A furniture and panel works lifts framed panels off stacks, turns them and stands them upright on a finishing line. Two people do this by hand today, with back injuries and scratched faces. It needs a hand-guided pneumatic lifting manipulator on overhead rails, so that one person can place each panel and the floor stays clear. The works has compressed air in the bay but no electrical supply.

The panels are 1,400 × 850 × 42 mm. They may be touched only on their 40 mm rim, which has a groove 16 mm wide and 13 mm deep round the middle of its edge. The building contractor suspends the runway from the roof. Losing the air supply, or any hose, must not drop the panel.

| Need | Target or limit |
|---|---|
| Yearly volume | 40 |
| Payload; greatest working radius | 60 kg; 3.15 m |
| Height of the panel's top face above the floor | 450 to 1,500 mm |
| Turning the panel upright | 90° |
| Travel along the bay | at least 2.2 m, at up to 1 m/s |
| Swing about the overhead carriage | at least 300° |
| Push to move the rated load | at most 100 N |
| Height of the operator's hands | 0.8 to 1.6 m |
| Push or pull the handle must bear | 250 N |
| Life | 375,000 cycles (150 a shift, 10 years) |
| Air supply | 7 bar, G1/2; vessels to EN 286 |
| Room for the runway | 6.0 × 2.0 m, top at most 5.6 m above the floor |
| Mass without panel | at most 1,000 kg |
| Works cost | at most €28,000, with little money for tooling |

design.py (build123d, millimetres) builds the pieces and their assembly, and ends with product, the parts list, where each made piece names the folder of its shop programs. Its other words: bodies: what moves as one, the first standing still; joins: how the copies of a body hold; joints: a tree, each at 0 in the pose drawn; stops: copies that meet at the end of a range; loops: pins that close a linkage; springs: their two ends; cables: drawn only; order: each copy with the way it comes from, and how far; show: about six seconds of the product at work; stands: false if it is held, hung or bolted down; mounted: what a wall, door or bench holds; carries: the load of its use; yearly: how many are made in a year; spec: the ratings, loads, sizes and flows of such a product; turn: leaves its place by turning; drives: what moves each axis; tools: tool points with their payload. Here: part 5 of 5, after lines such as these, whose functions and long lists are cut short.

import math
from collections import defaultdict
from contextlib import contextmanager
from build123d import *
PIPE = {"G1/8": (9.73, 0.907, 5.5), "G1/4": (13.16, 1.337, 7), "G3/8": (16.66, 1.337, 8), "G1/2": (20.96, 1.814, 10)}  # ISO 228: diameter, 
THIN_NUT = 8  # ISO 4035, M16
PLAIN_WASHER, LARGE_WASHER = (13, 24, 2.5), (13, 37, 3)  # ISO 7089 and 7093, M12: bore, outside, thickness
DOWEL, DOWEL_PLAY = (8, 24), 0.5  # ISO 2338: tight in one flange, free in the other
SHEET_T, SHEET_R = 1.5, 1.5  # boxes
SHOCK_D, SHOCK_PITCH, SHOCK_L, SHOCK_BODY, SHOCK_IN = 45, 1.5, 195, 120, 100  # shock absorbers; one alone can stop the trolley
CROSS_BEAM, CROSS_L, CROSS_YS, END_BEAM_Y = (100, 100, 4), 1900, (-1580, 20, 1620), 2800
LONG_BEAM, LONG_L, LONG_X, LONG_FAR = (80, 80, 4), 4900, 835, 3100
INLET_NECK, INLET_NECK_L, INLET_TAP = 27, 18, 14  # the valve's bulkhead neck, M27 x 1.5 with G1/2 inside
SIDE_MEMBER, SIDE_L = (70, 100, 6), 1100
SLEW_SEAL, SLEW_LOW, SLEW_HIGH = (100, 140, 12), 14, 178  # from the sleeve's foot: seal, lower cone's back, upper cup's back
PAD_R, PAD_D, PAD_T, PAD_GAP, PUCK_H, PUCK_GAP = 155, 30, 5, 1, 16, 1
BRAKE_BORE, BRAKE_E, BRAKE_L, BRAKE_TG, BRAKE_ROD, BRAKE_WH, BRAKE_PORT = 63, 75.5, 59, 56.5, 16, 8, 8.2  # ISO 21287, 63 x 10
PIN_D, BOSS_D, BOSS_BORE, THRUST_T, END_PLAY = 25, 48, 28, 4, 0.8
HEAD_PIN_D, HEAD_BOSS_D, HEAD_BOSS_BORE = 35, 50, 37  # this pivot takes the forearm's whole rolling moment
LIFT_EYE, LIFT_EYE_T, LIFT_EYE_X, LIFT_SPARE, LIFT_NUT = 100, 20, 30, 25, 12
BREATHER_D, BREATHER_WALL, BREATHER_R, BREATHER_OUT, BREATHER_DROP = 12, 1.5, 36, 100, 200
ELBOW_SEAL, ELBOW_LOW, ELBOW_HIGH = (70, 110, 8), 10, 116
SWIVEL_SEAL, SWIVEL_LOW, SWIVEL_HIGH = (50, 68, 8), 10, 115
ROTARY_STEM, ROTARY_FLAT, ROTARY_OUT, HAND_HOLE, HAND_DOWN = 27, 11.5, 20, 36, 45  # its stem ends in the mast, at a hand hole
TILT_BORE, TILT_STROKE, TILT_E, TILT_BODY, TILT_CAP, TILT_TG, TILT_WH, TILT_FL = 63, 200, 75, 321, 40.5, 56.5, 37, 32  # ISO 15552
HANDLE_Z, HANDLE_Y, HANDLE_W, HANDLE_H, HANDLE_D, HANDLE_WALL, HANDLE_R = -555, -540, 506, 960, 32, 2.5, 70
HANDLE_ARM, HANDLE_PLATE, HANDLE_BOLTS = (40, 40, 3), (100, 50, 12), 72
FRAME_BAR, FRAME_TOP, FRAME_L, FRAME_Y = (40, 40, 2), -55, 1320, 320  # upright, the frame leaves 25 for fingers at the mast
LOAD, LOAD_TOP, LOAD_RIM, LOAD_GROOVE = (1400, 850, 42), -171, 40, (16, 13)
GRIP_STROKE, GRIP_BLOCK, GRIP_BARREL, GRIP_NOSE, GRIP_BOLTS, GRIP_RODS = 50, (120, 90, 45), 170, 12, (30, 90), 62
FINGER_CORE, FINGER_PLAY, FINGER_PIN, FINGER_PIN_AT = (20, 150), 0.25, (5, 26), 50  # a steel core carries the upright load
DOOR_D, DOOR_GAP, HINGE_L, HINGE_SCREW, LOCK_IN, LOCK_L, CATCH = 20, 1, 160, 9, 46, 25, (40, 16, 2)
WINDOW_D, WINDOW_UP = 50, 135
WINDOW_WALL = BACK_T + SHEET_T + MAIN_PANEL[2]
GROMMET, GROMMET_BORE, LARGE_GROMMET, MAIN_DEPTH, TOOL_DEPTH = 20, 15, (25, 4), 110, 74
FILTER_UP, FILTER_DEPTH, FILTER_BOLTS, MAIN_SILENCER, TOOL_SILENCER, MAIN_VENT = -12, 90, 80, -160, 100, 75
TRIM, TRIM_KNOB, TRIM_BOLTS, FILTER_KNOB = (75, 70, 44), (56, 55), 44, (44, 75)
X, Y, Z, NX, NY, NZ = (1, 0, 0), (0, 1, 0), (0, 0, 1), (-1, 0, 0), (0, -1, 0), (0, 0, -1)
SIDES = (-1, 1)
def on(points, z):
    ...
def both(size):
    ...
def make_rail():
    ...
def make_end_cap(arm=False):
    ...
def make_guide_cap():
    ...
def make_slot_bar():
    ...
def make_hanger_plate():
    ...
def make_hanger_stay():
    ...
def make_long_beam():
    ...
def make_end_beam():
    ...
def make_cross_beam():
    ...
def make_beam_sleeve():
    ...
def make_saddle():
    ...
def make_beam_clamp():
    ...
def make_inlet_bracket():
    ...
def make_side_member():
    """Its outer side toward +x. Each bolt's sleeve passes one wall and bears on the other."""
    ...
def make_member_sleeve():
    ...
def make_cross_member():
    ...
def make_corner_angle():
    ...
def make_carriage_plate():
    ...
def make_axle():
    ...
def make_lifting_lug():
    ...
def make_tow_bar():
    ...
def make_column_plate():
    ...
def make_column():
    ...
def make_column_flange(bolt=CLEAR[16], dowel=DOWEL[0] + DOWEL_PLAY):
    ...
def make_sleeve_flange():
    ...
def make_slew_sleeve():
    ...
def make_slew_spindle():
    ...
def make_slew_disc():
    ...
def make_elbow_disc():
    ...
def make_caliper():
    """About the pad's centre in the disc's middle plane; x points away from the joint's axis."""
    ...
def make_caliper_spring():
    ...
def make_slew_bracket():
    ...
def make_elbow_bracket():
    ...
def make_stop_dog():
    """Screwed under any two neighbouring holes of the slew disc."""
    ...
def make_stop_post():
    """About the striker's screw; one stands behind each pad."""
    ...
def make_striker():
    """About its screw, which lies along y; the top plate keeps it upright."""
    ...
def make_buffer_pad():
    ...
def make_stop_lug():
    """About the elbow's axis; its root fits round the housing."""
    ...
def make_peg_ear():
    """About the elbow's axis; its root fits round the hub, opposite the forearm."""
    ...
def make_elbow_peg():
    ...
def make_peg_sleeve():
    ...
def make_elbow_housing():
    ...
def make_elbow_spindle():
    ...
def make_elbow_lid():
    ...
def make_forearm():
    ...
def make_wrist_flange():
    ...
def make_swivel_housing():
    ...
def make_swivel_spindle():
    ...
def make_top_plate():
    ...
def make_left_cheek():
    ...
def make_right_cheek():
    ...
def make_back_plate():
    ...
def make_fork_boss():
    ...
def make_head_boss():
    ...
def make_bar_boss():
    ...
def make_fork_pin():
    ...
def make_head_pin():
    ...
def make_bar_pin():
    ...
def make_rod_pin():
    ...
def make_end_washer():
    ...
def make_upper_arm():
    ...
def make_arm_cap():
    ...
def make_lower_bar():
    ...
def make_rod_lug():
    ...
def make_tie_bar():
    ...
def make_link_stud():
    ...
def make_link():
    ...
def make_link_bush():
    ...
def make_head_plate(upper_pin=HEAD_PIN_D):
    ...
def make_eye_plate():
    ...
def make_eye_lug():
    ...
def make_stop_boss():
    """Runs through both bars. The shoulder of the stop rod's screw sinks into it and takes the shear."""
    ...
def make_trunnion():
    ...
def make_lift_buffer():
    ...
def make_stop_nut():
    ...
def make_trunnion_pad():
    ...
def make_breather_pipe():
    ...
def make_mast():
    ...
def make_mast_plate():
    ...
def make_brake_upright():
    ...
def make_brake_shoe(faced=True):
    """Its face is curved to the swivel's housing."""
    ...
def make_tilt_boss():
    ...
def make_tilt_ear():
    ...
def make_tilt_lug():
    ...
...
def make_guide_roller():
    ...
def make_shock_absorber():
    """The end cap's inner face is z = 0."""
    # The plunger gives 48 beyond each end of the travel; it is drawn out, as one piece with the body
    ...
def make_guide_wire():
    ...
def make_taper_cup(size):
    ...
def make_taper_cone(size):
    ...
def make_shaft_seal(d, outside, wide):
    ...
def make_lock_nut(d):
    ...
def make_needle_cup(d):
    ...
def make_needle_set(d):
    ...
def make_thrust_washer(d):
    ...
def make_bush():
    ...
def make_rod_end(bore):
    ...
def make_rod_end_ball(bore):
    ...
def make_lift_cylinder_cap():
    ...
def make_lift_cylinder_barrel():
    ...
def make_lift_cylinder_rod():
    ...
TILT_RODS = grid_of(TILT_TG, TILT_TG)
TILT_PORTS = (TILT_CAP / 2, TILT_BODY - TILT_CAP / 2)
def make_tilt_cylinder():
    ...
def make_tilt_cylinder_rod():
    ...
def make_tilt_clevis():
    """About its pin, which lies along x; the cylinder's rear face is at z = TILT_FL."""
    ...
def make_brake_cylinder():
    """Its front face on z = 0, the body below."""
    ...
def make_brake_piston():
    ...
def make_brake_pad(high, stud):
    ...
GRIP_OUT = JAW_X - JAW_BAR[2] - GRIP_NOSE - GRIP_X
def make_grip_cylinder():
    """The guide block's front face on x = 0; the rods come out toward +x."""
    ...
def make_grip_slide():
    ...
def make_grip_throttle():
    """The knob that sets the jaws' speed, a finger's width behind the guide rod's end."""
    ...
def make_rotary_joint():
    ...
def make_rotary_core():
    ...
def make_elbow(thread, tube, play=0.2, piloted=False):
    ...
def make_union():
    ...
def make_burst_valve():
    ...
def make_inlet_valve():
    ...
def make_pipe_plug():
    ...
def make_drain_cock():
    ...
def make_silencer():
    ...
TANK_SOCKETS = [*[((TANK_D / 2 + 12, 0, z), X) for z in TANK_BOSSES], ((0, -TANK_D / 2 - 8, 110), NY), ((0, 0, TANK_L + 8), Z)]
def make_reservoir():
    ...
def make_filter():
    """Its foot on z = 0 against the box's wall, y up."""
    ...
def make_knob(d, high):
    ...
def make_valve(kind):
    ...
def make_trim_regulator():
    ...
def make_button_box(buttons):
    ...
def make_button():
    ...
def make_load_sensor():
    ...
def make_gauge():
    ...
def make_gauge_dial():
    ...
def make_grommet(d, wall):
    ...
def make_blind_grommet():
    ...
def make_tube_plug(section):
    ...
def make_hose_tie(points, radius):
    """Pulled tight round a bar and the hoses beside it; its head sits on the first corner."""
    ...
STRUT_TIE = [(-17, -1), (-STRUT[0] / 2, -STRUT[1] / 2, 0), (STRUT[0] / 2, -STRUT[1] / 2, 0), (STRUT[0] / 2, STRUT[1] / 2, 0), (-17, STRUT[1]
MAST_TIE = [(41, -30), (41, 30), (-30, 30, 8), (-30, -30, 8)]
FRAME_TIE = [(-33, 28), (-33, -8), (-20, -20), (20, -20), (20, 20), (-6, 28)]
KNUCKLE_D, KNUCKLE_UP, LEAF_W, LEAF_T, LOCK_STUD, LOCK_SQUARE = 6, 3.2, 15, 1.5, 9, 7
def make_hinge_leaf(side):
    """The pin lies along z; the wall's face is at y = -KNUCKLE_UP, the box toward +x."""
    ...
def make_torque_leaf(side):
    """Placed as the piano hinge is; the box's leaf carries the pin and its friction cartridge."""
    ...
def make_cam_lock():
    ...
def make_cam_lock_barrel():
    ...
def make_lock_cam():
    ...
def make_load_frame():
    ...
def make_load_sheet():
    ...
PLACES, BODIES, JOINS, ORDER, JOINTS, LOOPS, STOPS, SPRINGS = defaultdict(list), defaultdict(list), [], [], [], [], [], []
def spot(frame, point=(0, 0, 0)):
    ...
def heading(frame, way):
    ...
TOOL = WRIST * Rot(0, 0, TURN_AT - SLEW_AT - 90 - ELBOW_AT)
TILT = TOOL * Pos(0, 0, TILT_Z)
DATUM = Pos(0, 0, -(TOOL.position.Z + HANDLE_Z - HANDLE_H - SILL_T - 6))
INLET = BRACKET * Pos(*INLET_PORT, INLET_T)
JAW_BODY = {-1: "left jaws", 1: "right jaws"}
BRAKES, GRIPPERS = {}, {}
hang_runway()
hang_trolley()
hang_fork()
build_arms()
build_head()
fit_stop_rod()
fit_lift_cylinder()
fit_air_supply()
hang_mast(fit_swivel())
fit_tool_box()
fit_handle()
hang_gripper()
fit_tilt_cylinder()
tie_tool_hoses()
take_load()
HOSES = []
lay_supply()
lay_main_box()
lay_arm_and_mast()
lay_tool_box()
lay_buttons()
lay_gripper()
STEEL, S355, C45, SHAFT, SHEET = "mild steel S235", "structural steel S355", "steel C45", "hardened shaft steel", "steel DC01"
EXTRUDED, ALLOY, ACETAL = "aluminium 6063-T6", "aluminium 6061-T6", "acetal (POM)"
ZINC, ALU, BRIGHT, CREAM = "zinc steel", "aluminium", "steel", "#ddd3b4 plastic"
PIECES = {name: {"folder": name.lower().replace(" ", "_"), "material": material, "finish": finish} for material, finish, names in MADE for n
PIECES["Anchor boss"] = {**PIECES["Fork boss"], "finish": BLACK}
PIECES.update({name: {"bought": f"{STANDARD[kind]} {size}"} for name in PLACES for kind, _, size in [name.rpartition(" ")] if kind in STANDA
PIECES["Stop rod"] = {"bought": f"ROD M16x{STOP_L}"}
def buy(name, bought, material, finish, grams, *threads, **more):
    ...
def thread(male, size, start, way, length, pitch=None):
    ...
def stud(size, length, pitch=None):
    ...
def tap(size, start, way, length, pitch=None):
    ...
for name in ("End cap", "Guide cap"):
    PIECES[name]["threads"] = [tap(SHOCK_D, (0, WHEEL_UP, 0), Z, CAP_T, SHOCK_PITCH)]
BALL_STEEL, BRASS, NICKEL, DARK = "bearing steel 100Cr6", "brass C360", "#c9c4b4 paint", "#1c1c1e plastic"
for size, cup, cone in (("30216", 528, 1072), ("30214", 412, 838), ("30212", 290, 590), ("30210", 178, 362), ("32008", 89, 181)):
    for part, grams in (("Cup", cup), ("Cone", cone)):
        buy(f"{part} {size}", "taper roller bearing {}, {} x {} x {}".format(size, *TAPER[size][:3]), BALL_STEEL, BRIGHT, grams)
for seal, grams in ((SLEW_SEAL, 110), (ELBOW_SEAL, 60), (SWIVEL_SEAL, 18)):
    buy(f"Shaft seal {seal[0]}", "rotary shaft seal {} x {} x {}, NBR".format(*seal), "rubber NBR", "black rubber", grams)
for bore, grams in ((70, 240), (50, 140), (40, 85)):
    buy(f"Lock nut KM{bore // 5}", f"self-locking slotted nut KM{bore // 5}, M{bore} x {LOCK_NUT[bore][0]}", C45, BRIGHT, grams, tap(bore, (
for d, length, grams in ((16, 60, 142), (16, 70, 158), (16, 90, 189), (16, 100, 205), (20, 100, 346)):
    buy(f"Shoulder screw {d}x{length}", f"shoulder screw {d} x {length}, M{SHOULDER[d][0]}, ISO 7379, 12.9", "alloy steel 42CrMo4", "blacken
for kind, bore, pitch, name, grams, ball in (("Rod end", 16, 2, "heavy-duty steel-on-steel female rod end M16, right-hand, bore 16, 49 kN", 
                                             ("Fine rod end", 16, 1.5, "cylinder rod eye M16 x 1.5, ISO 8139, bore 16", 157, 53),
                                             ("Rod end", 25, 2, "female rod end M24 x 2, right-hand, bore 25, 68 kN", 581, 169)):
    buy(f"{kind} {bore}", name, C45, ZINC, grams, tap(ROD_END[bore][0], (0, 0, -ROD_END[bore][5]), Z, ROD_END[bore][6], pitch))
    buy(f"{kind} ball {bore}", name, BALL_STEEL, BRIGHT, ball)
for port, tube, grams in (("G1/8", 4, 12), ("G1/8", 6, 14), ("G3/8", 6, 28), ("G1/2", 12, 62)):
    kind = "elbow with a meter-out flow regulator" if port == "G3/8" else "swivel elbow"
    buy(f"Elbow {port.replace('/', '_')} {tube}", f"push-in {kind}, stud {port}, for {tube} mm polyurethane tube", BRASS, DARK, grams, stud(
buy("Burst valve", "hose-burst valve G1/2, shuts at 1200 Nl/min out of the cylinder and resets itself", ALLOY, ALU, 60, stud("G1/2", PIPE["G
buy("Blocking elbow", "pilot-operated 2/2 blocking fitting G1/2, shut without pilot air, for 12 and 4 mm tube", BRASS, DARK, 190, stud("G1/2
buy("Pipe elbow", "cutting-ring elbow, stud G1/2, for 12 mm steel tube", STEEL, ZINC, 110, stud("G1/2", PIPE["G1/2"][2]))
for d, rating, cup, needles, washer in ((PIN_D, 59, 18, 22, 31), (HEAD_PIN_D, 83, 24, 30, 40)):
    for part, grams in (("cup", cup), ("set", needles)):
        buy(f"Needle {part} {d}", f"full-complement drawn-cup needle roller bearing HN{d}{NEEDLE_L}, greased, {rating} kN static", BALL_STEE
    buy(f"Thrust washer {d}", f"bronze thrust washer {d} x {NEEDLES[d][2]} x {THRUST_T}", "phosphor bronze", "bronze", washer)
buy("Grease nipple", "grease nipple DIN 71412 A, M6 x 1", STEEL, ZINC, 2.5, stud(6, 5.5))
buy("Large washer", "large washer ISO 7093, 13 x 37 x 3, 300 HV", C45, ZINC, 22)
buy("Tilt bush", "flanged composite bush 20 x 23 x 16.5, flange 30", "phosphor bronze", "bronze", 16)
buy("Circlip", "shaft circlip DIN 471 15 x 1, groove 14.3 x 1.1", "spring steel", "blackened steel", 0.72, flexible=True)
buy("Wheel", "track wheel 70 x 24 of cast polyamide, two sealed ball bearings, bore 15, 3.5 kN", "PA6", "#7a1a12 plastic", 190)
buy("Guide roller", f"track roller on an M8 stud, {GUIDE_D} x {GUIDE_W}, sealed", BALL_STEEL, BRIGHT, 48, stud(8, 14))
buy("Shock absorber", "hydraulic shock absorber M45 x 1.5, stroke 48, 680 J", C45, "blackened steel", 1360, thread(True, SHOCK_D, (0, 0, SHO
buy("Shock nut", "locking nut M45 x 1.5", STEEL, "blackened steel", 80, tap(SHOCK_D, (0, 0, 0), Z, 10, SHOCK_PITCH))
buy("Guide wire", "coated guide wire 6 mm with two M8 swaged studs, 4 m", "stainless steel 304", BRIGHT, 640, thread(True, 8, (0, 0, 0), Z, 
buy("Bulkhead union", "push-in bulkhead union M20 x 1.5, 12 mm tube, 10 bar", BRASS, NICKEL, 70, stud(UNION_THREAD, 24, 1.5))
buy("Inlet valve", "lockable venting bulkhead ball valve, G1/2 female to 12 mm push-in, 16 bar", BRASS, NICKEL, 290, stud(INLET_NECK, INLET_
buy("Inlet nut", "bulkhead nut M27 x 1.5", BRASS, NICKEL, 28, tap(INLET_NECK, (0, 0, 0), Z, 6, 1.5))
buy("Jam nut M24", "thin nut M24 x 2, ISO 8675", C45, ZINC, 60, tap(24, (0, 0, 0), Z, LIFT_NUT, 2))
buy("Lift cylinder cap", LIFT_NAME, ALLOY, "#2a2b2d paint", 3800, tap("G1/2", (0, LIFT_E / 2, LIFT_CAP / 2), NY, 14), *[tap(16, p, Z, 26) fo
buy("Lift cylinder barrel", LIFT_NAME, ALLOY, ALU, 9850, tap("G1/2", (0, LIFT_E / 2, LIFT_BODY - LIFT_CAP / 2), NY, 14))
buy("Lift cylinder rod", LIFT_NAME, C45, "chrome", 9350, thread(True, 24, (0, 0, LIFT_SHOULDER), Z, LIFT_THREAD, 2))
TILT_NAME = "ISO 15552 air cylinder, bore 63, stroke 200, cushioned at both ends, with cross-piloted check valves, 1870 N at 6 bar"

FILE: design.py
buy("Tilt cylinder", TILT_NAME, ALLOY, ALU, 1980, *[tap(8, p, Z, 16) for p in on(TILT_RODS, 0)], *[tap("G3/8", (TILT_E / 2, 0, z), NX, 10) for z in TILT_PORTS])
buy("Tilt cylinder rod", TILT_NAME, C45, "chrome", 920, thread(True, 16, (0, 0, TILT_BODY + TILT_WH), Z, 32, 1.5))
buy("Tilt clevis", "rear clevis MP2 for an ISO 15552 cylinder of 63 bore", ALLOY, ALU, 230)
BRAKE_NAME = "compact single-acting air cylinder 63 x 10 with a return spring, ISO 21287, 1800 N at 6 bar"
buy("Brake cylinder", BRAKE_NAME, ALLOY, ALU, 540, tap("G1/8", (0, -BRAKE_E / 2, BRAKE_PORT - BRAKE_L), Y, 7))
buy("Brake piston", BRAKE_NAME, C45, "chrome", 150, tap(10, (0, 0, BRAKE_WH), NZ, 16))
buy("Brake pad", f"friction pad {PAD_D} x {PAD_T} on an M8 stud", "phenolic laminate", "#4a3b2c plastic", 16, stud(8, 12))
buy("Brake puck", f"friction pad {PAD_D} x {PUCK_H} on an M10 stud", "phenolic laminate", "#4a3b2c plastic", 38, stud(10, 12))
GRIP_NAME = "guided air cylinder 32 x 50 with cross-piloted check valves, 415 N pulling at 6 bar"
buy("Grip cylinder", GRIP_NAME, ALLOY, "#cfc8b2 paint", 1450, *[tap(8, (-x, 0, GRIP_BLOCK[2] / 2), NZ, 14) for x in GRIP_BOLTS])
buy("Grip slide", GRIP_NAME, C45, "chrome", 720, *[tap(8, (GRIP_OUT, y, 0), X, GRIP_NOSE) for y in NOSE_BOLTS])
buy("Grip throttle", GRIP_NAME, ACETAL, DARK, 12)
buy("Rotary joint", "three-way rotary air joint, 8 and 4 mm tube, 10 bar", ALLOY, ALU, 290)
buy("Rotary core", "three-way rotary air joint, 8 and 4 mm tube, 10 bar", "stainless steel 303", BRIGHT, 1150)
buy("Reservoir", "air reservoir 10 litres, 11 bar, EN 286, with feet", STEEL, "#c8360f paint", 8200, tap("G1/4", (0, 0, -8), Z, 12), *[tap("G1/2", p, -Vector(way), 14) for p, way in TANK_SOCKETS])
buy("Pipe plug", "hexagon plug G1/2 with a sealing ring", STEEL, "#c8360f paint", 55, stud("G1/2", PIPE["G1/2"][2]))
buy("Drain cock", "drain cock G1/4 with a hose tail, 16 bar", BRASS, NICKEL, 75, stud("G1/4", PIPE["G1/4"][2]))
buy("Silencer", "exhaust silencer G1/4 with an 8 mm push-in end", BRASS, NICKEL, 35, stud("G1/4", 11))
buy("Back nut G1_4", "back nut G1/4", BRASS, NICKEL, 6, tap("G1/4", (0, 0, 0), Z, 5))
FILTER_NAME = "filter regulator G1/2 with a non-return valve, 5 micron, 0.5 to 10 bar"
buy("Filter regulator", FILTER_NAME, ALLOY, NICKEL, 780, *[tap(6, (0, y, 0), Z, 10) for y in both(FILTER_BOLTS)])
buy("Filter knob", FILTER_NAME, ACETAL, DARK, 60)
buy("Trim regulator", "precision pressure regulator G1/4, 0.1 to 8 bar, panel type", ALLOY, "#8c7f68 paint", 520)
buy("Trim knob", "precision pressure regulator G1/4, 0.1 to 8 bar, panel type", ACETAL, "#35332c plastic", 50)
for name, bought, grams in (("Distributor", "air distributor block, six push-in ports, 10 bar", 520), ("Relay valve", "pilot-operated precision relay valve G1/2, 4000 l/min, relieving", 880),
                            ("Precision regulator", "precision pressure regulator G1/8, 0.1 to 8 bar", 330), ("Selector valve", "air-piloted 3/2 selector valve, 4 mm tube", 130),
                            ("Pressure guard", "adjustable pressure-threshold 3/2 valve: passes its signal above the set pressure, vents it below, 4 mm tube", 170),
                            ("Brake valve", "air-piloted 5/2 valve with spring return and a non-return valve in its supply, one outlet teed, 6 and 4 mm tube", 190),
                            ("Tilt valve", "air-piloted 5/3 valve G1/8, spring-centred with both outlets vented, with its own silencers", 160),
                            ("Tool valve", "air-piloted 5/2 valve G1/8 with spring return and its own silencers", 140),
                            ("Logic block", "pneumatic logic sub-base with bleed relays, memories, two-hand and no-drop elements", 430), ("Jaw manifold", "air manifold, five 6 mm push-in ports", 220)):
    buy(name, bought, ALLOY, ALU, grams)
for kind, count, grams in (("Single", "one button", 310), ("Double", "two buttons", 520)):
    buy(f"{kind} button box", f"pneumatic push-button station, {count}, a bleed valve and a 4 mm socket for each", ALLOY, "#c4bca6 paint", grams)
    buy(f"{kind} button", f"pneumatic push-button station, {count}, a bleed valve and a 4 mm socket for each", ACETAL, DARK, 9)
buy("Load sensor", "plunger-operated bleed valve with 10 mm of overtravel, 4 mm tube", ALLOY, DARK, 120, tap(8, (0, 0, 0), NZ, 14))
buy("Gauge", "panel pressure gauge, 50 dial, 10 bar, push-in G1/4 stem", BRASS, "#3a3833 paint", 85, stud("G1/4", 11))
buy("Gauge dial", "panel pressure gauge, 50 dial, 10 bar, push-in G1/4 stem", "aluminium 5052-H32", "#e6e0cc paint", 5)
buy("Grommet", "push-fit rubber grommet, 15 bore, for a 20 hole in 1.5 sheet", "rubber", "black rubber", 1.9, flexible=True)
buy("Large grommet", "push-fit rubber grommet, 20 bore, for a 25 hole in a 4 mm wall", "rubber", "black rubber", 3, flexible=True)
buy("Window grommet", f"push-fit rubber sleeve grommet, 45 bore, for a {WINDOW_D} hole in a wall to 20", "rubber", "black rubber", 13, flexible=True)
buy("Blind grommet", f"blind rubber grommet for a {HAND_HOLE} hole in a 4 mm wall", "rubber", "black rubber", 5, flexible=True)
for name, section, grams in (("Long beam", LONG_BEAM, 28), ("Cross beam", CROSS_BEAM, 40), ("Side member", SIDE_MEMBER, 29), ("Frame", FRAME_BAR, 8), ("Post", HANDLE_ARM, 8)):
    buy(f"{name} plug", "ribbed end plug for {} x {} x {} hollow section".format(*section), "LDPE", "#a9a494 plastic", grams)
for name, length in (("Strut", 160), ("Mast", 300), ("Frame", 200)):
    buy(f"{name} hose tie", f"black nylon tie 4.8 x {length}", "PA6", DARK, 2, flexible=True)
for leaf in ("box", "door"):
    buy(f"Hinge {leaf} leaf", f"piano hinge 30 x 1.5, cut to {HINGE_L}", "stainless steel 304", BRIGHT, 42)
    buy(f"Friction hinge {leaf} leaf", "torque hinge 40 x 40, constant friction 1.2 N m", "zinc", DARK, 28)
buy("Cam lock", "quarter-turn cam lock M19 x 25 with key", "zinc", DARK, 35, stud(19, LOCK_L - 0.2, 1))
buy("Cam lock barrel", "quarter-turn cam lock M19 x 25 with key", "zinc", DARK, 25, thread(True, 6, (0, 0, -LOCK_L - CATCH[2]), NZ, LOCK_STUD - CATCH[2]))
buy("Cam lock nut", "panel nut M19 x 1", STEEL, ZINC, 6, tap(19, (0, 0, 0), Z, 4, 1))
buy("Lock cam", "flat lock tongue 40", STEEL, ZINC, 11)
buy("Load frame", "the workpiece: a framed panel 1400 x 850", STEEL, "#3b2a20 paint", 26000, prop=True)
buy("Load sheet", "the workpiece: a framed panel 1400 x 850", STEEL, "#5c5a55 paint", 18000, prop=True)


def copies(piece, shape):
    return [DATUM * place * shape for place in PLACES[piece]]


if __name__ == "__main__":
    assembly = Compound(children=[
        *copies("Long beam", make_long_beam()),  # Long beam
        *copies("Cross beam", make_cross_beam()),  # Cross beam
        *copies("Saddle", make_saddle()),  # Saddle
        *copies("Beam sleeve", make_beam_sleeve()),  # Beam sleeve
        *copies("Beam clamp", make_beam_clamp()),  # Beam clamp
        *copies("End beam", make_end_beam()),  # End beam
        *copies("Inlet bracket", make_inlet_bracket()),  # Inlet bracket
        *copies("Rail", make_rail()),  # Rail
        *copies("Slot bar", make_slot_bar()),  # Slot bar
        *copies("Hanger plate", make_hanger_plate()),  # Hanger plate
        *copies("Hanger stay", make_hanger_stay()),  # Hanger stay
        *copies("Column plate", make_column_plate()),  # Column plate
        *copies("Cross member", make_cross_member()),  # Cross member
        *copies("Corner angle", make_corner_angle()),  # Corner angle
        *copies("Side member", make_side_member()),  # Side member
        *copies("Member sleeve", make_member_sleeve()),  # Member sleeve
        *copies("Carriage plate", make_carriage_plate()),  # Carriage plate
        *copies("Axle", make_axle()),  # Axle
        *copies("Lifting lug", make_lifting_lug()),  # Lifting lug
        *copies("Tow bar", make_tow_bar()),  # Tow bar
        *copies("Guide cap", make_guide_cap()),  # Guide cap
        *copies("End cap", make_end_cap()),  # End cap
        *copies("Column", make_column()),  # Column
        *copies("Column flange", make_column_flange()),  # Column flange
        *copies("Slew sleeve", make_slew_sleeve()),  # Slew sleeve
        *copies("Sleeve flange", make_sleeve_flange()),  # Sleeve flange
        *copies("Slew disc", make_slew_disc()),  # Slew disc
        *copies("Stop dog", make_stop_dog()),  # Stop dog
        *copies("Slew spindle", make_slew_spindle()),  # Slew spindle
        *copies("Top plate", make_top_plate()),  # Top plate
        *copies("Left cheek", make_left_cheek()),  # Left cheek
        *copies("Right cheek", make_right_cheek()),  # Right cheek
        *copies("Trunnion pad", make_trunnion_pad()),  # Trunnion pad
        *copies("Back plate", make_back_plate()),  # Back plate
        *copies("Slew bracket", make_slew_bracket()),  # Slew bracket
        *copies("Stop post", make_stop_post()),  # Stop post
        *copies("Striker", make_striker()),  # Striker
        *copies("Buffer pad", make_buffer_pad()),  # Buffer pad
        *copies("Caliper", make_caliper()),  # Caliper
        *copies("Caliper spring", make_caliper_spring()),  # Caliper spring
        *copies("Fork boss", make_fork_boss()),  # Fork boss
        *copies("Lower bar", make_lower_bar()),  # Lower bar
        *copies("Bar boss", make_bar_boss()),  # Bar boss
        *copies("Link stud", make_link_stud()),  # Link stud
        *copies("Stop boss", make_stop_boss()),  # Stop boss
        *copies("Fork pin", make_fork_pin()),  # Fork pin
        *copies("End washer", make_end_washer()),  # End washer
        *copies("Upper arm", make_upper_arm()),  # Upper arm
        *copies("Head boss", make_head_boss()),  # Head boss
        *copies("Tie bar", make_tie_bar()),  # Tie bar
        *copies("Rod lug", make_rod_lug()),  # Rod lug
        *copies("Arm cap", make_arm_cap()),  # Arm cap
        *copies("Link", make_link()),  # Link
        *copies("Link bush", make_link_bush()),  # Link bush
        *copies("Elbow housing", make_elbow_housing()),  # Elbow housing
        *copies("Head plate", make_head_plate()),  # Head plate
        *copies("Elbow bracket", make_elbow_bracket()),  # Elbow bracket
        *copies("Stop lug", make_stop_lug()),  # Stop lug
        *copies("Elbow spindle", make_elbow_spindle()),  # Elbow spindle
        *copies("Forearm", make_forearm()),  # Forearm
        *copies("Wrist flange", make_wrist_flange()),  # Wrist flange
        *copies("Peg ear", make_peg_ear()),  # Peg ear
        *copies("Elbow peg", make_elbow_peg()),  # Elbow peg
        *copies("Peg sleeve", make_peg_sleeve()),  # Peg sleeve
        *copies("Elbow disc", make_elbow_disc()),  # Elbow disc
        *copies("Elbow lid", make_elbow_lid()),  # Elbow lid
        *copies("Head pin", make_head_pin()),  # Head pin
        *copies("Bar pin", make_bar_pin()),  # Bar pin
        *copies("Trunnion", make_trunnion()),  # Trunnion
        *copies("Lift buffer", make_lift_buffer()),  # Lift buffer
        *copies("Stop nut", make_stop_nut()),  # Stop nut
        *copies("Anchor boss", make_fork_boss()),  # Anchor boss
        *copies("Eye lug", make_eye_lug()),  # Eye lug
        *copies("Eye plate", make_eye_plate()),  # Eye plate
        *copies("Breather pipe", make_breather_pipe()),  # Breather pipe
        *copies("Rod pin", make_rod_pin()),  # Rod pin
        *copies("Main box", make_main_box()),  # Main box
        *copies("Door catch", make_door_catch()),  # Door catch
        *copies("Main panel", make_main_panel()),  # Main panel
        *copies("Main door", make_main_door()),  # Main door
        *copies("Swivel housing", make_swivel_housing()),  # Swivel housing
        *copies("Swivel spindle", make_swivel_spindle()),  # Swivel spindle
        *copies("Mast", make_mast()),  # Mast
        *copies("Mast plate", make_mast_plate()),  # Mast plate
        *copies("Brake upright", make_brake_upright()),  # Brake upright
        *copies("Brake shoe", make_brake_shoe()),  # Brake shoe
        *copies("Tilt boss", make_tilt_boss()),  # Tilt boss
        *copies("Tilt ear", make_tilt_ear()),  # Tilt ear
        *copies("Handle arm", make_handle_arm()),  # Handle arm
        *copies("Handle plate", make_handle_plate()),  # Handle plate
        *copies("Handle post", make_handle_post()),  # Handle post
        *copies("Post foot", make_post_foot()),  # Post foot
        *copies("Box post", make_box_post()),  # Box post
        *copies("Box seat", make_box_seat()),  # Box seat
        *copies("Box back", make_box_back()),  # Box back
        *copies("Tool box", make_tool_box()),  # Tool box
        *copies("Tool panel", make_tool_panel()),  # Tool panel
        *copies("Tool door", make_tool_door()),  # Tool door
        *copies("Handle", make_handle()),  # Handle
        *copies("Handle sill", make_handle_sill()),  # Handle sill
        *copies("Handle sleeve", make_handle_sleeve()),  # Handle sleeve
        *copies("Left strut", make_left_strut()),  # Left strut
        *copies("Right strut", make_right_strut()),  # Right strut
        *copies("Rung", make_rung()),  # Rung
        *copies("Frame beam", make_frame_beam()),  # Frame beam
        *copies("Frame tie", make_frame_tie()),  # Frame tie
        *copies("Tilt lug", make_tilt_lug()),  # Tilt lug
        *copies("Manifold pad", make_manifold_pad()),  # Manifold pad
        *copies("Finger arm", make_finger_arm()),  # Finger arm
        *copies("Sensor arm", make_sensor_arm()),  # Sensor arm
        *copies("Finger", make_finger()),  # Finger
        *copies("Finger core", make_finger_core()),  # Finger core
        *copies("Rest", make_rest()),  # Rest
        *copies("Frame sleeve", make_frame_sleeve()),  # Frame sleeve
        *copies("Jaw bar", make_jaw_bar()),  # Jaw bar
        *copies("Eye spacer", make_eye_spacer()),  # Eye spacer
        *copies("Jaw", make_jaw()),  # Jaw
        *copies("Jaw plate", make_jaw_plate()),  # Jaw plate
        *copies("Cross beam plug", make_tube_plug(CROSS_BEAM)),  # Cross beam plug
        *copies("Inlet valve", make_inlet_valve()),  # Inlet valve
        *copies("Inlet nut", make_nut(INLET_NECK, 36, 6)),  # Inlet nut
        *copies("Long beam plug", make_tube_plug(LONG_BEAM)),  # Long beam plug
        *copies("Bulkhead union", make_union()),  # Bulkhead union
        *copies("Side member plug", make_tube_plug(SIDE_MEMBER)),  # Side member plug
        *copies("Wheel", make_wheel()),  # Wheel
        *copies("Circlip", make_circlip()),  # Circlip
        *copies("Guide roller", make_guide_roller()),  # Guide roller
        *copies("Shock absorber", make_shock_absorber()),  # Shock absorber
        *copies("Shock nut", make_nut(SHOCK_D, 55, 10)),  # Shock nut
        *copies("Guide wire", make_guide_wire()),  # Guide wire
        *copies("Cup 30216", make_taper_cup("30216")),  # Cup 30216
        *copies("Cone 30216", make_taper_cone("30216")),  # Cone 30216
        *copies("Cup 30214", make_taper_cup("30214")),  # Cup 30214
        *copies("Cone 30214", make_taper_cone("30214")),  # Cone 30214
        *copies("Shaft seal 100", make_shaft_seal(*SLEW_SEAL)),  # Shaft seal 100
        *copies("Lock nut KM14", make_lock_nut(70)),  # Lock nut KM14
        *copies("Brake pad", make_brake_pad(PAD_T, 8)),  # Brake pad
        *copies("Brake cylinder", make_brake_cylinder()),  # Brake cylinder
        *copies("Brake piston", make_brake_piston()),  # Brake piston
        *copies("Brake puck", make_brake_pad(PUCK_H, 10)),  # Brake puck
        *copies("Elbow G1_8 6", make_elbow("G1/8", 6)),  # Elbow G1_8 6
        *copies("Needle cup 25", make_needle_cup(PIN_D)),  # Needle cup 25
        *copies("Needle set 25", make_needle_set(PIN_D)),  # Needle set 25
        *copies("Thrust washer 25", make_thrust_washer(PIN_D)),  # Thrust washer 25
        *copies("Needle cup 35", make_needle_cup(HEAD_PIN_D)),  # Needle cup 35
        *copies("Needle set 35", make_needle_set(HEAD_PIN_D)),  # Needle set 35
        *copies("Thrust washer 35", make_thrust_washer(HEAD_PIN_D)),  # Thrust washer 35
        *copies("Grease nipple", make_grease_nipple()),  # Grease nipple
        *copies("Large grommet", make_grommet(*LARGE_GROMMET)),  # Large grommet
        *copies("Cup 30212", make_taper_cup("30212")),  # Cup 30212
        *copies("Cone 30212", make_taper_cone("30212")),  # Cone 30212
        *copies("Cup 30210", make_taper_cup("30210")),  # Cup 30210
        *copies("Cone 30210", make_taper_cone("30210")),  # Cone 30210
        *copies("Shaft seal 70", make_shaft_seal(*ELBOW_SEAL)),  # Shaft seal 70
        *copies("Lock nut KM10", make_lock_nut(50)),  # Lock nut KM10
        *copies("Rod end 16", make_rod_end(16)),  # Rod end 16
        *copies("Rod end ball 16", make_rod_end_ball(16)),  # Rod end ball 16
        *copies("Stop rod", make_stop_rod()),  # Stop rod
        *copies("Shoulder screw 16x60", make_shoulder_screw(16, 60)),  # Shoulder screw 16x60
        *copies("Shoulder screw 16x90", make_shoulder_screw(16, 90)),  # Shoulder screw 16x90
        *copies("Lift cylinder cap", make_lift_cylinder_cap()),  # Lift cylinder cap
        *copies("Lift cylinder barrel", make_lift_cylinder_barrel()),  # Lift cylinder barrel
        *copies("Lift cylinder rod", make_lift_cylinder_rod()),  # Lift cylinder rod
        *copies("Jam nut M24", make_nut(24, 36, LIFT_NUT)),  # Jam nut M24
        *copies("Rod end 25", make_rod_end(25)),  # Rod end 25
        *copies("Rod end ball 25", make_rod_end_ball(25)),  # Rod end ball 25
        *copies("Burst valve", make_burst_valve()),  # Burst valve
        *copies("Blocking elbow", make_elbow("G1/2", 12, piloted=True)),  # Blocking elbow
        *copies("Pipe elbow", make_elbow("G1/2", BREATHER_D, play=0)),  # Pipe elbow
        *copies("Reservoir", make_reservoir()),  # Reservoir
        *copies("Pipe plug", make_pipe_plug()),  # Pipe plug
        *copies("Elbow G1_2 12", make_elbow("G1/2", 12)),  # Elbow G1_2 12
        *copies("Drain cock", make_drain_cock()),  # Drain cock
        *copies("Grommet", make_grommet(GROMMET, SHEET_T)),  # Grommet
        *copies("Window grommet", make_grommet(WINDOW_D, WINDOW_WALL)),  # Window grommet
        *copies("Blind grommet", make_blind_grommet()),  # Blind grommet
        *copies("Filter regulator", make_filter()),  # Filter regulator
        *copies("Filter knob", make_knob(*FILTER_KNOB)),  # Filter knob
        *copies("Distributor", make_valve("Distributor")),  # Distributor
        *copies("Relay valve", make_valve("Relay valve")),  # Relay valve
        *copies("Pressure guard", make_valve("Pressure guard")),  # Pressure guard
        *copies("Precision regulator", make_valve("Precision regulator")),  # Precision regulator
        *copies("Selector valve", make_valve("Selector valve")),  # Selector valve
        *copies("Brake valve", make_valve("Brake valve")),  # Brake valve
        *copies("Silencer", make_silencer()),  # Silencer
        *copies("Back nut G1_4", make_nut(PIPE["G1/4"][0], 17, 5)),  # Back nut G1_4
        *copies("Cam lock", make_cam_lock()),  # Cam lock
        *copies("Cam lock barrel", make_cam_lock_barrel()),  # Cam lock barrel
        *copies("Cam lock nut", make_nut(19, 22, 4)),  # Cam lock nut
        *copies("Lock cam", make_lock_cam()),  # Lock cam
        *copies("Hinge box leaf", make_hinge_leaf(1)),  # Hinge box leaf
        *copies("Hinge door leaf", make_hinge_leaf(-1)),  # Hinge door leaf
        *copies("Friction hinge box leaf", make_torque_leaf(1)),  # Friction hinge box leaf
        *copies("Friction hinge door leaf", make_torque_leaf(-1)),  # Friction hinge door leaf
        *copies("Cup 32008", make_taper_cup("32008")),  # Cup 32008
        *copies("Cone 32008", make_taper_cone("32008")),  # Cone 32008
        *copies("Shaft seal 50", make_shaft_seal(*SWIVEL_SEAL)),  # Shaft seal 50
        *copies("Lock nut KM8", make_lock_nut(40)),  # Lock nut KM8
        *copies("Rotary joint", make_rotary_joint()),  # Rotary joint
        *copies("Rotary core", make_rotary_core()),  # Rotary core
        *copies("Tilt bush", make_bush()),  # Tilt bush
        *copies("Post plug", make_tube_plug(HANDLE_ARM)),  # Post plug
        *copies("Elbow G1_8 4", make_elbow("G1/8", 4)),  # Elbow G1_8 4
        *copies("Logic block", make_valve("Logic block")),  # Logic block
        *copies("Tool valve", make_valve("Tool valve")),  # Tool valve
        *copies("Tilt valve", make_valve("Tilt valve")),  # Tilt valve
        *copies("Gauge", make_gauge()),  # Gauge
        *copies("Gauge dial", make_gauge_dial()),  # Gauge dial
        *copies("Trim regulator", make_trim_regulator()),  # Trim regulator
        *copies("Trim knob", make_knob(*TRIM_KNOB)),  # Trim knob
        *copies("Single button box", make_button_box(1)),  # Single button box
        *copies("Single button", make_button()),  # Single button
        *copies("Double button box", make_button_box(2)),  # Double button box
        *copies("Double button", make_button()),  # Double button
        *copies("Jaw manifold", make_valve("Jaw manifold")),  # Jaw manifold
        *copies("Load sensor", make_load_sensor()),  # Load sensor
        *copies("Grip cylinder", make_grip_cylinder()),  # Grip cylinder
        *copies("Grip slide", make_grip_slide()),  # Grip slide
        *copies("Grip throttle", make_grip_throttle()),  # Grip throttle
        *copies("Frame plug", make_tube_plug(FRAME_BAR)),  # Frame plug
        *copies("Shoulder screw 20x100", make_shoulder_screw(20, 100)),  # Shoulder screw 20x100
        *copies("Tilt cylinder", make_tilt_cylinder()),  # Tilt cylinder
        *copies("Tilt cylinder rod", make_tilt_cylinder_rod()),  # Tilt cylinder rod
        *copies("Tilt clevis", make_tilt_clevis()),  # Tilt clevis
        *copies("Fine rod end 16", make_rod_end(16)),  # Fine rod end 16
        *copies("Fine rod end ball 16", make_rod_end_ball(16)),  # Fine rod end ball 16
        *copies("Elbow G3_8 6", make_elbow("G3/8", 6)),  # Elbow G3_8 6
        *copies("Shoulder screw 16x70", make_shoulder_screw(16, 70)),  # Shoulder screw 16x70
        *copies("Shoulder screw 16x100", make_shoulder_screw(16, 100)),  # Shoulder screw 16x100
        *copies("Strut hose tie", make_hose_tie(STRUT_TIE, 4)),  # Strut hose tie
        *copies("Mast hose tie", make_hose_tie(MAST_TIE, 4)),  # Mast hose tie
        *copies("Frame hose tie", make_hose_tie(FRAME_TIE, 4)),  # Frame hose tie
        *copies("Load frame", make_load_frame()),  # Load frame
        *copies("Load sheet", make_load_sheet()),  # Load sheet
        *copies("Bolt M10x16", make_hex_bolt(10, 16)),  # Bolt M10x16
        *copies("Bolt M10x20", make_hex_bolt(10, 20)),  # Bolt M10x20
        *copies("Bolt M12x35", make_hex_bolt(12, 35)),  # Bolt M12x35
        *copies("Bolt M12x110", make_hex_bolt(12, 110)),  # Bolt M12x110
        *copies("Bolt M12x130", make_hex_bolt(12, 130)),  # Bolt M12x130
        *copies("Bolt M16x40", make_hex_bolt(16, 40)),  # Bolt M16x40
        *copies("Clinch nut M4", make_clinch_nut()),  # Clinch nut M4
        *copies("Dowel 5x26", make_dowel(*FINGER_PIN)),  # Dowel 5x26
        *copies("Dowel 8x24", make_dowel(*DOWEL)),  # Dowel 8x24
        *copies("Large washer", make_washer(*LARGE_WASHER)),  # Large washer
        *copies("Nut M6", make_nut(6)),  # Nut M6
        *copies("Nylon nut M8", make_nylon_nut(8)),  # Nylon nut M8
        *copies("Nylon nut M12", make_nylon_nut(12)),  # Nylon nut M12
        *copies("Nylon nut M16", make_nylon_nut(16)),  # Nylon nut M16
        *copies("Screw M5x20", make_cap_screw(5, 20)),  # Screw M5x20
        *copies("Screw M5x30", make_cap_screw(5, 30)),  # Screw M5x30
        *copies("Screw M5x40", make_cap_screw(5, 40)),  # Screw M5x40
        *copies("Screw M5x50", make_cap_screw(5, 50)),  # Screw M5x50
        *copies("Screw M5x60", make_cap_screw(5, 60)),  # Screw M5x60
        *copies("Screw M6x8", make_cap_screw(6, 8)),  # Screw M6x8
        *copies("Screw M6x12", make_cap_screw(6, 12)),  # Screw M6x12
        *copies("Screw M6x16", make_cap_screw(6, 16)),  # Screw M6x16
        *copies("Screw M6x25", make_cap_screw(6, 25)),  # Screw M6x25
        *copies("Screw M6x55", make_cap_screw(6, 55)),  # Screw M6x55
        *copies("Screw M6x70", make_cap_screw(6, 70)),  # Screw M6x70
        *copies("Screw M8x20", make_cap_screw(8, 20)),  # Screw M8x20
        *copies("Screw M8x25", make_cap_screw(8, 25)),  # Screw M8x25
        *copies("Screw M8x45", make_cap_screw(8, 45)),  # Screw M8x45
        *copies("Screw M8x50", make_cap_screw(8, 50)),  # Screw M8x50
        *copies("Screw M8x60", make_cap_screw(8, 60)),  # Screw M8x60
        *copies("Screw M10x16", make_cap_screw(10, 16)),  # Screw M10x16
        *copies("Screw M10x25", make_cap_screw(10, 25)),  # Screw M10x25
        *copies("Screw M10x30", make_cap_screw(10, 30)),  # Screw M10x30
        *copies("Screw M10x35", make_cap_screw(10, 35)),  # Screw M10x35
        *copies("Screw M12x30", make_cap_screw(12, 30)),  # Screw M12x30
        *copies("Screw M12x45", make_cap_screw(12, 45)),  # Screw M12x45
        *copies("Screw M12x100", make_cap_screw(12, 100)),  # Screw M12x100
        *copies("Screw M16x40", make_cap_screw(16, 40)),  # Screw M16x40
        *copies("Set screw M8x16", make_set_screw(8, 16)),  # Set screw M8x16
        *copies("Set screw M12x25", make_set_screw(12, 25)),  # Set screw M12x25
        *copies("Sunk screw M4x10", make_sunk_screw(4, 10)),  # Sunk screw M4x10
        *copies("Tapping screw 3.5x9.5", make_tapping_screw()),  # Tapping screw 3.5x9.5
        *copies("Thin nut M16", make_nut(16, high=THIN_NUT)),  # Thin nut M16
        *copies("Thin nut M16x1.5", make_nut(16, high=THIN_NUT)),  # Thin nut M16x1.5
        *copies("Washer M12", make_washer(*PLAIN_WASHER)),  # Washer M12
    ])

product = {
    "name": "Rail-mounted pneumatic lifting manipulator",
    "yearly": 40,
    "pieces": PIECES,
    "bodies": dict(BODIES),
    "joins": JOINS,
    "joints": JOINTS,
    "stops": STOPS,
    "loops": LOOPS,
    "springs": SPRINGS,
    "drives": [  # at 6 bar
        # 10.6 kN on a 377 lever with the arm level, less 5 % friction; toward both ends it falls as the load's moment does
        # The lift's brake is the blocking valve on the cylinder, which shuts the air in
        {"joint": "lift", "by": ["Lift cylinder barrel-1", "Lift cylinder rod-1"], "rated": 3800, "peak": 3800, "speed": 20, "brake": True},
        {"joint": "tilt", "by": ["Tilt cylinder-1", "Tilt cylinder rod-1"], "rated": 160, "peak": 160, "speed": 30},
        *[{"joint": JAW_BODY[s], "by": GRIPPERS[s], "rated": 830, "peak": 830, "speed": 100} for s in SIDES],  # two cylinders pull each bar, one is named
        *[{"joint": name, "by": parts, "rated": 1800, "peak": 1800, "speed": 20} for name, parts in BRAKES.items()]],
    "tools": [{"on": "Frame beam-1", "at": spot(DATUM * TILT, (0, 0, LOAD_TOP)), "payload_kg": 60}],

    # Air only: there is no electric supply. 7 bar from the works, 12 mm hose: inlet valve, coil, trolley, filter regulator (set to 6), distributor, reservoir.
    # Lift: the relay valve fills and vents the cylinder through the blocking elbow and the burst valve; the front end breathes through the pipe.
    # The burst valve shuts if the lift hose fails; lowering at 0.5 m/s takes 850 Nl/min and leaves it open.
    # Tool, 8 mm hose through the rotary joint: the logic block, with a line to each button, the load sensor and the silencer, feeds both regulators and both valves.
    # Balance: the regulator in the tool box is set to the empty tool, 4 bar; the one on the handle to the load, 4.9 bar for 44 kg and 5.3 for 60.
    # The selector passes the second while the jaws are shut on a load; the gauge reads what it passes, and a 4 mm line takes that to the relay's pilot.
    # Run: the other 4 mm line is live while the brake button is off, and reaches the brake valve through two guards in series.
    # One vents it when the reservoir falls under 5.5 bar, the other when the relay's pilot falls under 3.7; so does the failure of any line to the tool.
    # Without it the brake valve shuts the blocking elbow and puts both calipers on, behind its non-return valve; the wrist brake is fed at the tool.
    # Without its signal the jaw valve shuts the jaws. The tilt runs only while a button is held; let go, the cylinder's check valves hold it where it is.
    "cables": HOSES,
    "order": ORDER,
    "show": [
        {"move": {"lift": 22, "travel": -200}, "seconds": 1.2},
        {"move": {"slew": 35, "elbow": -45, "turn": 60}, "seconds": 1.5},
        {"move": {"tilt": 90}, "seconds": 1.1},
        {"move": {"tilt": 0}, "seconds": 0.8},
        {"move": {"lift": 0, "travel": 300}, "seconds": 1.0},
        {"move": {"left jaws": 40, "right jaws": 40}, "seconds": 0.4}],
    "carries": [{"on": ["Jaw-1", "Jaw-2", "Jaw-3", "Jaw-4"], "newtons": 600}],
    "stands": False,
    "mounted": ["Long beam-1", "Long beam-2"],
    "spec": {
        "grams": 960000,
        "loads": [{"in": "Reservoir-1", "bar": 6}, {"on": "Handle-1", "newtons": 250, "way": heading(TOOL, Y), "at": spot(DATUM * TOOL, (HANDLE_W / 2, HANDLE_Y, HANDLE_Z - HANDLE_H / 2))}],
        "mates": [["Inlet valve-1", "G1/2"]],
        "flows": [{"of": "air", "bar": 7, "in": spot(DATUM * INLET, (0, 0, 2 - INLET_NECK_L)), "out": spot(DATUM * INLET, (0, 0, 55)), "bore": 10}]},
}
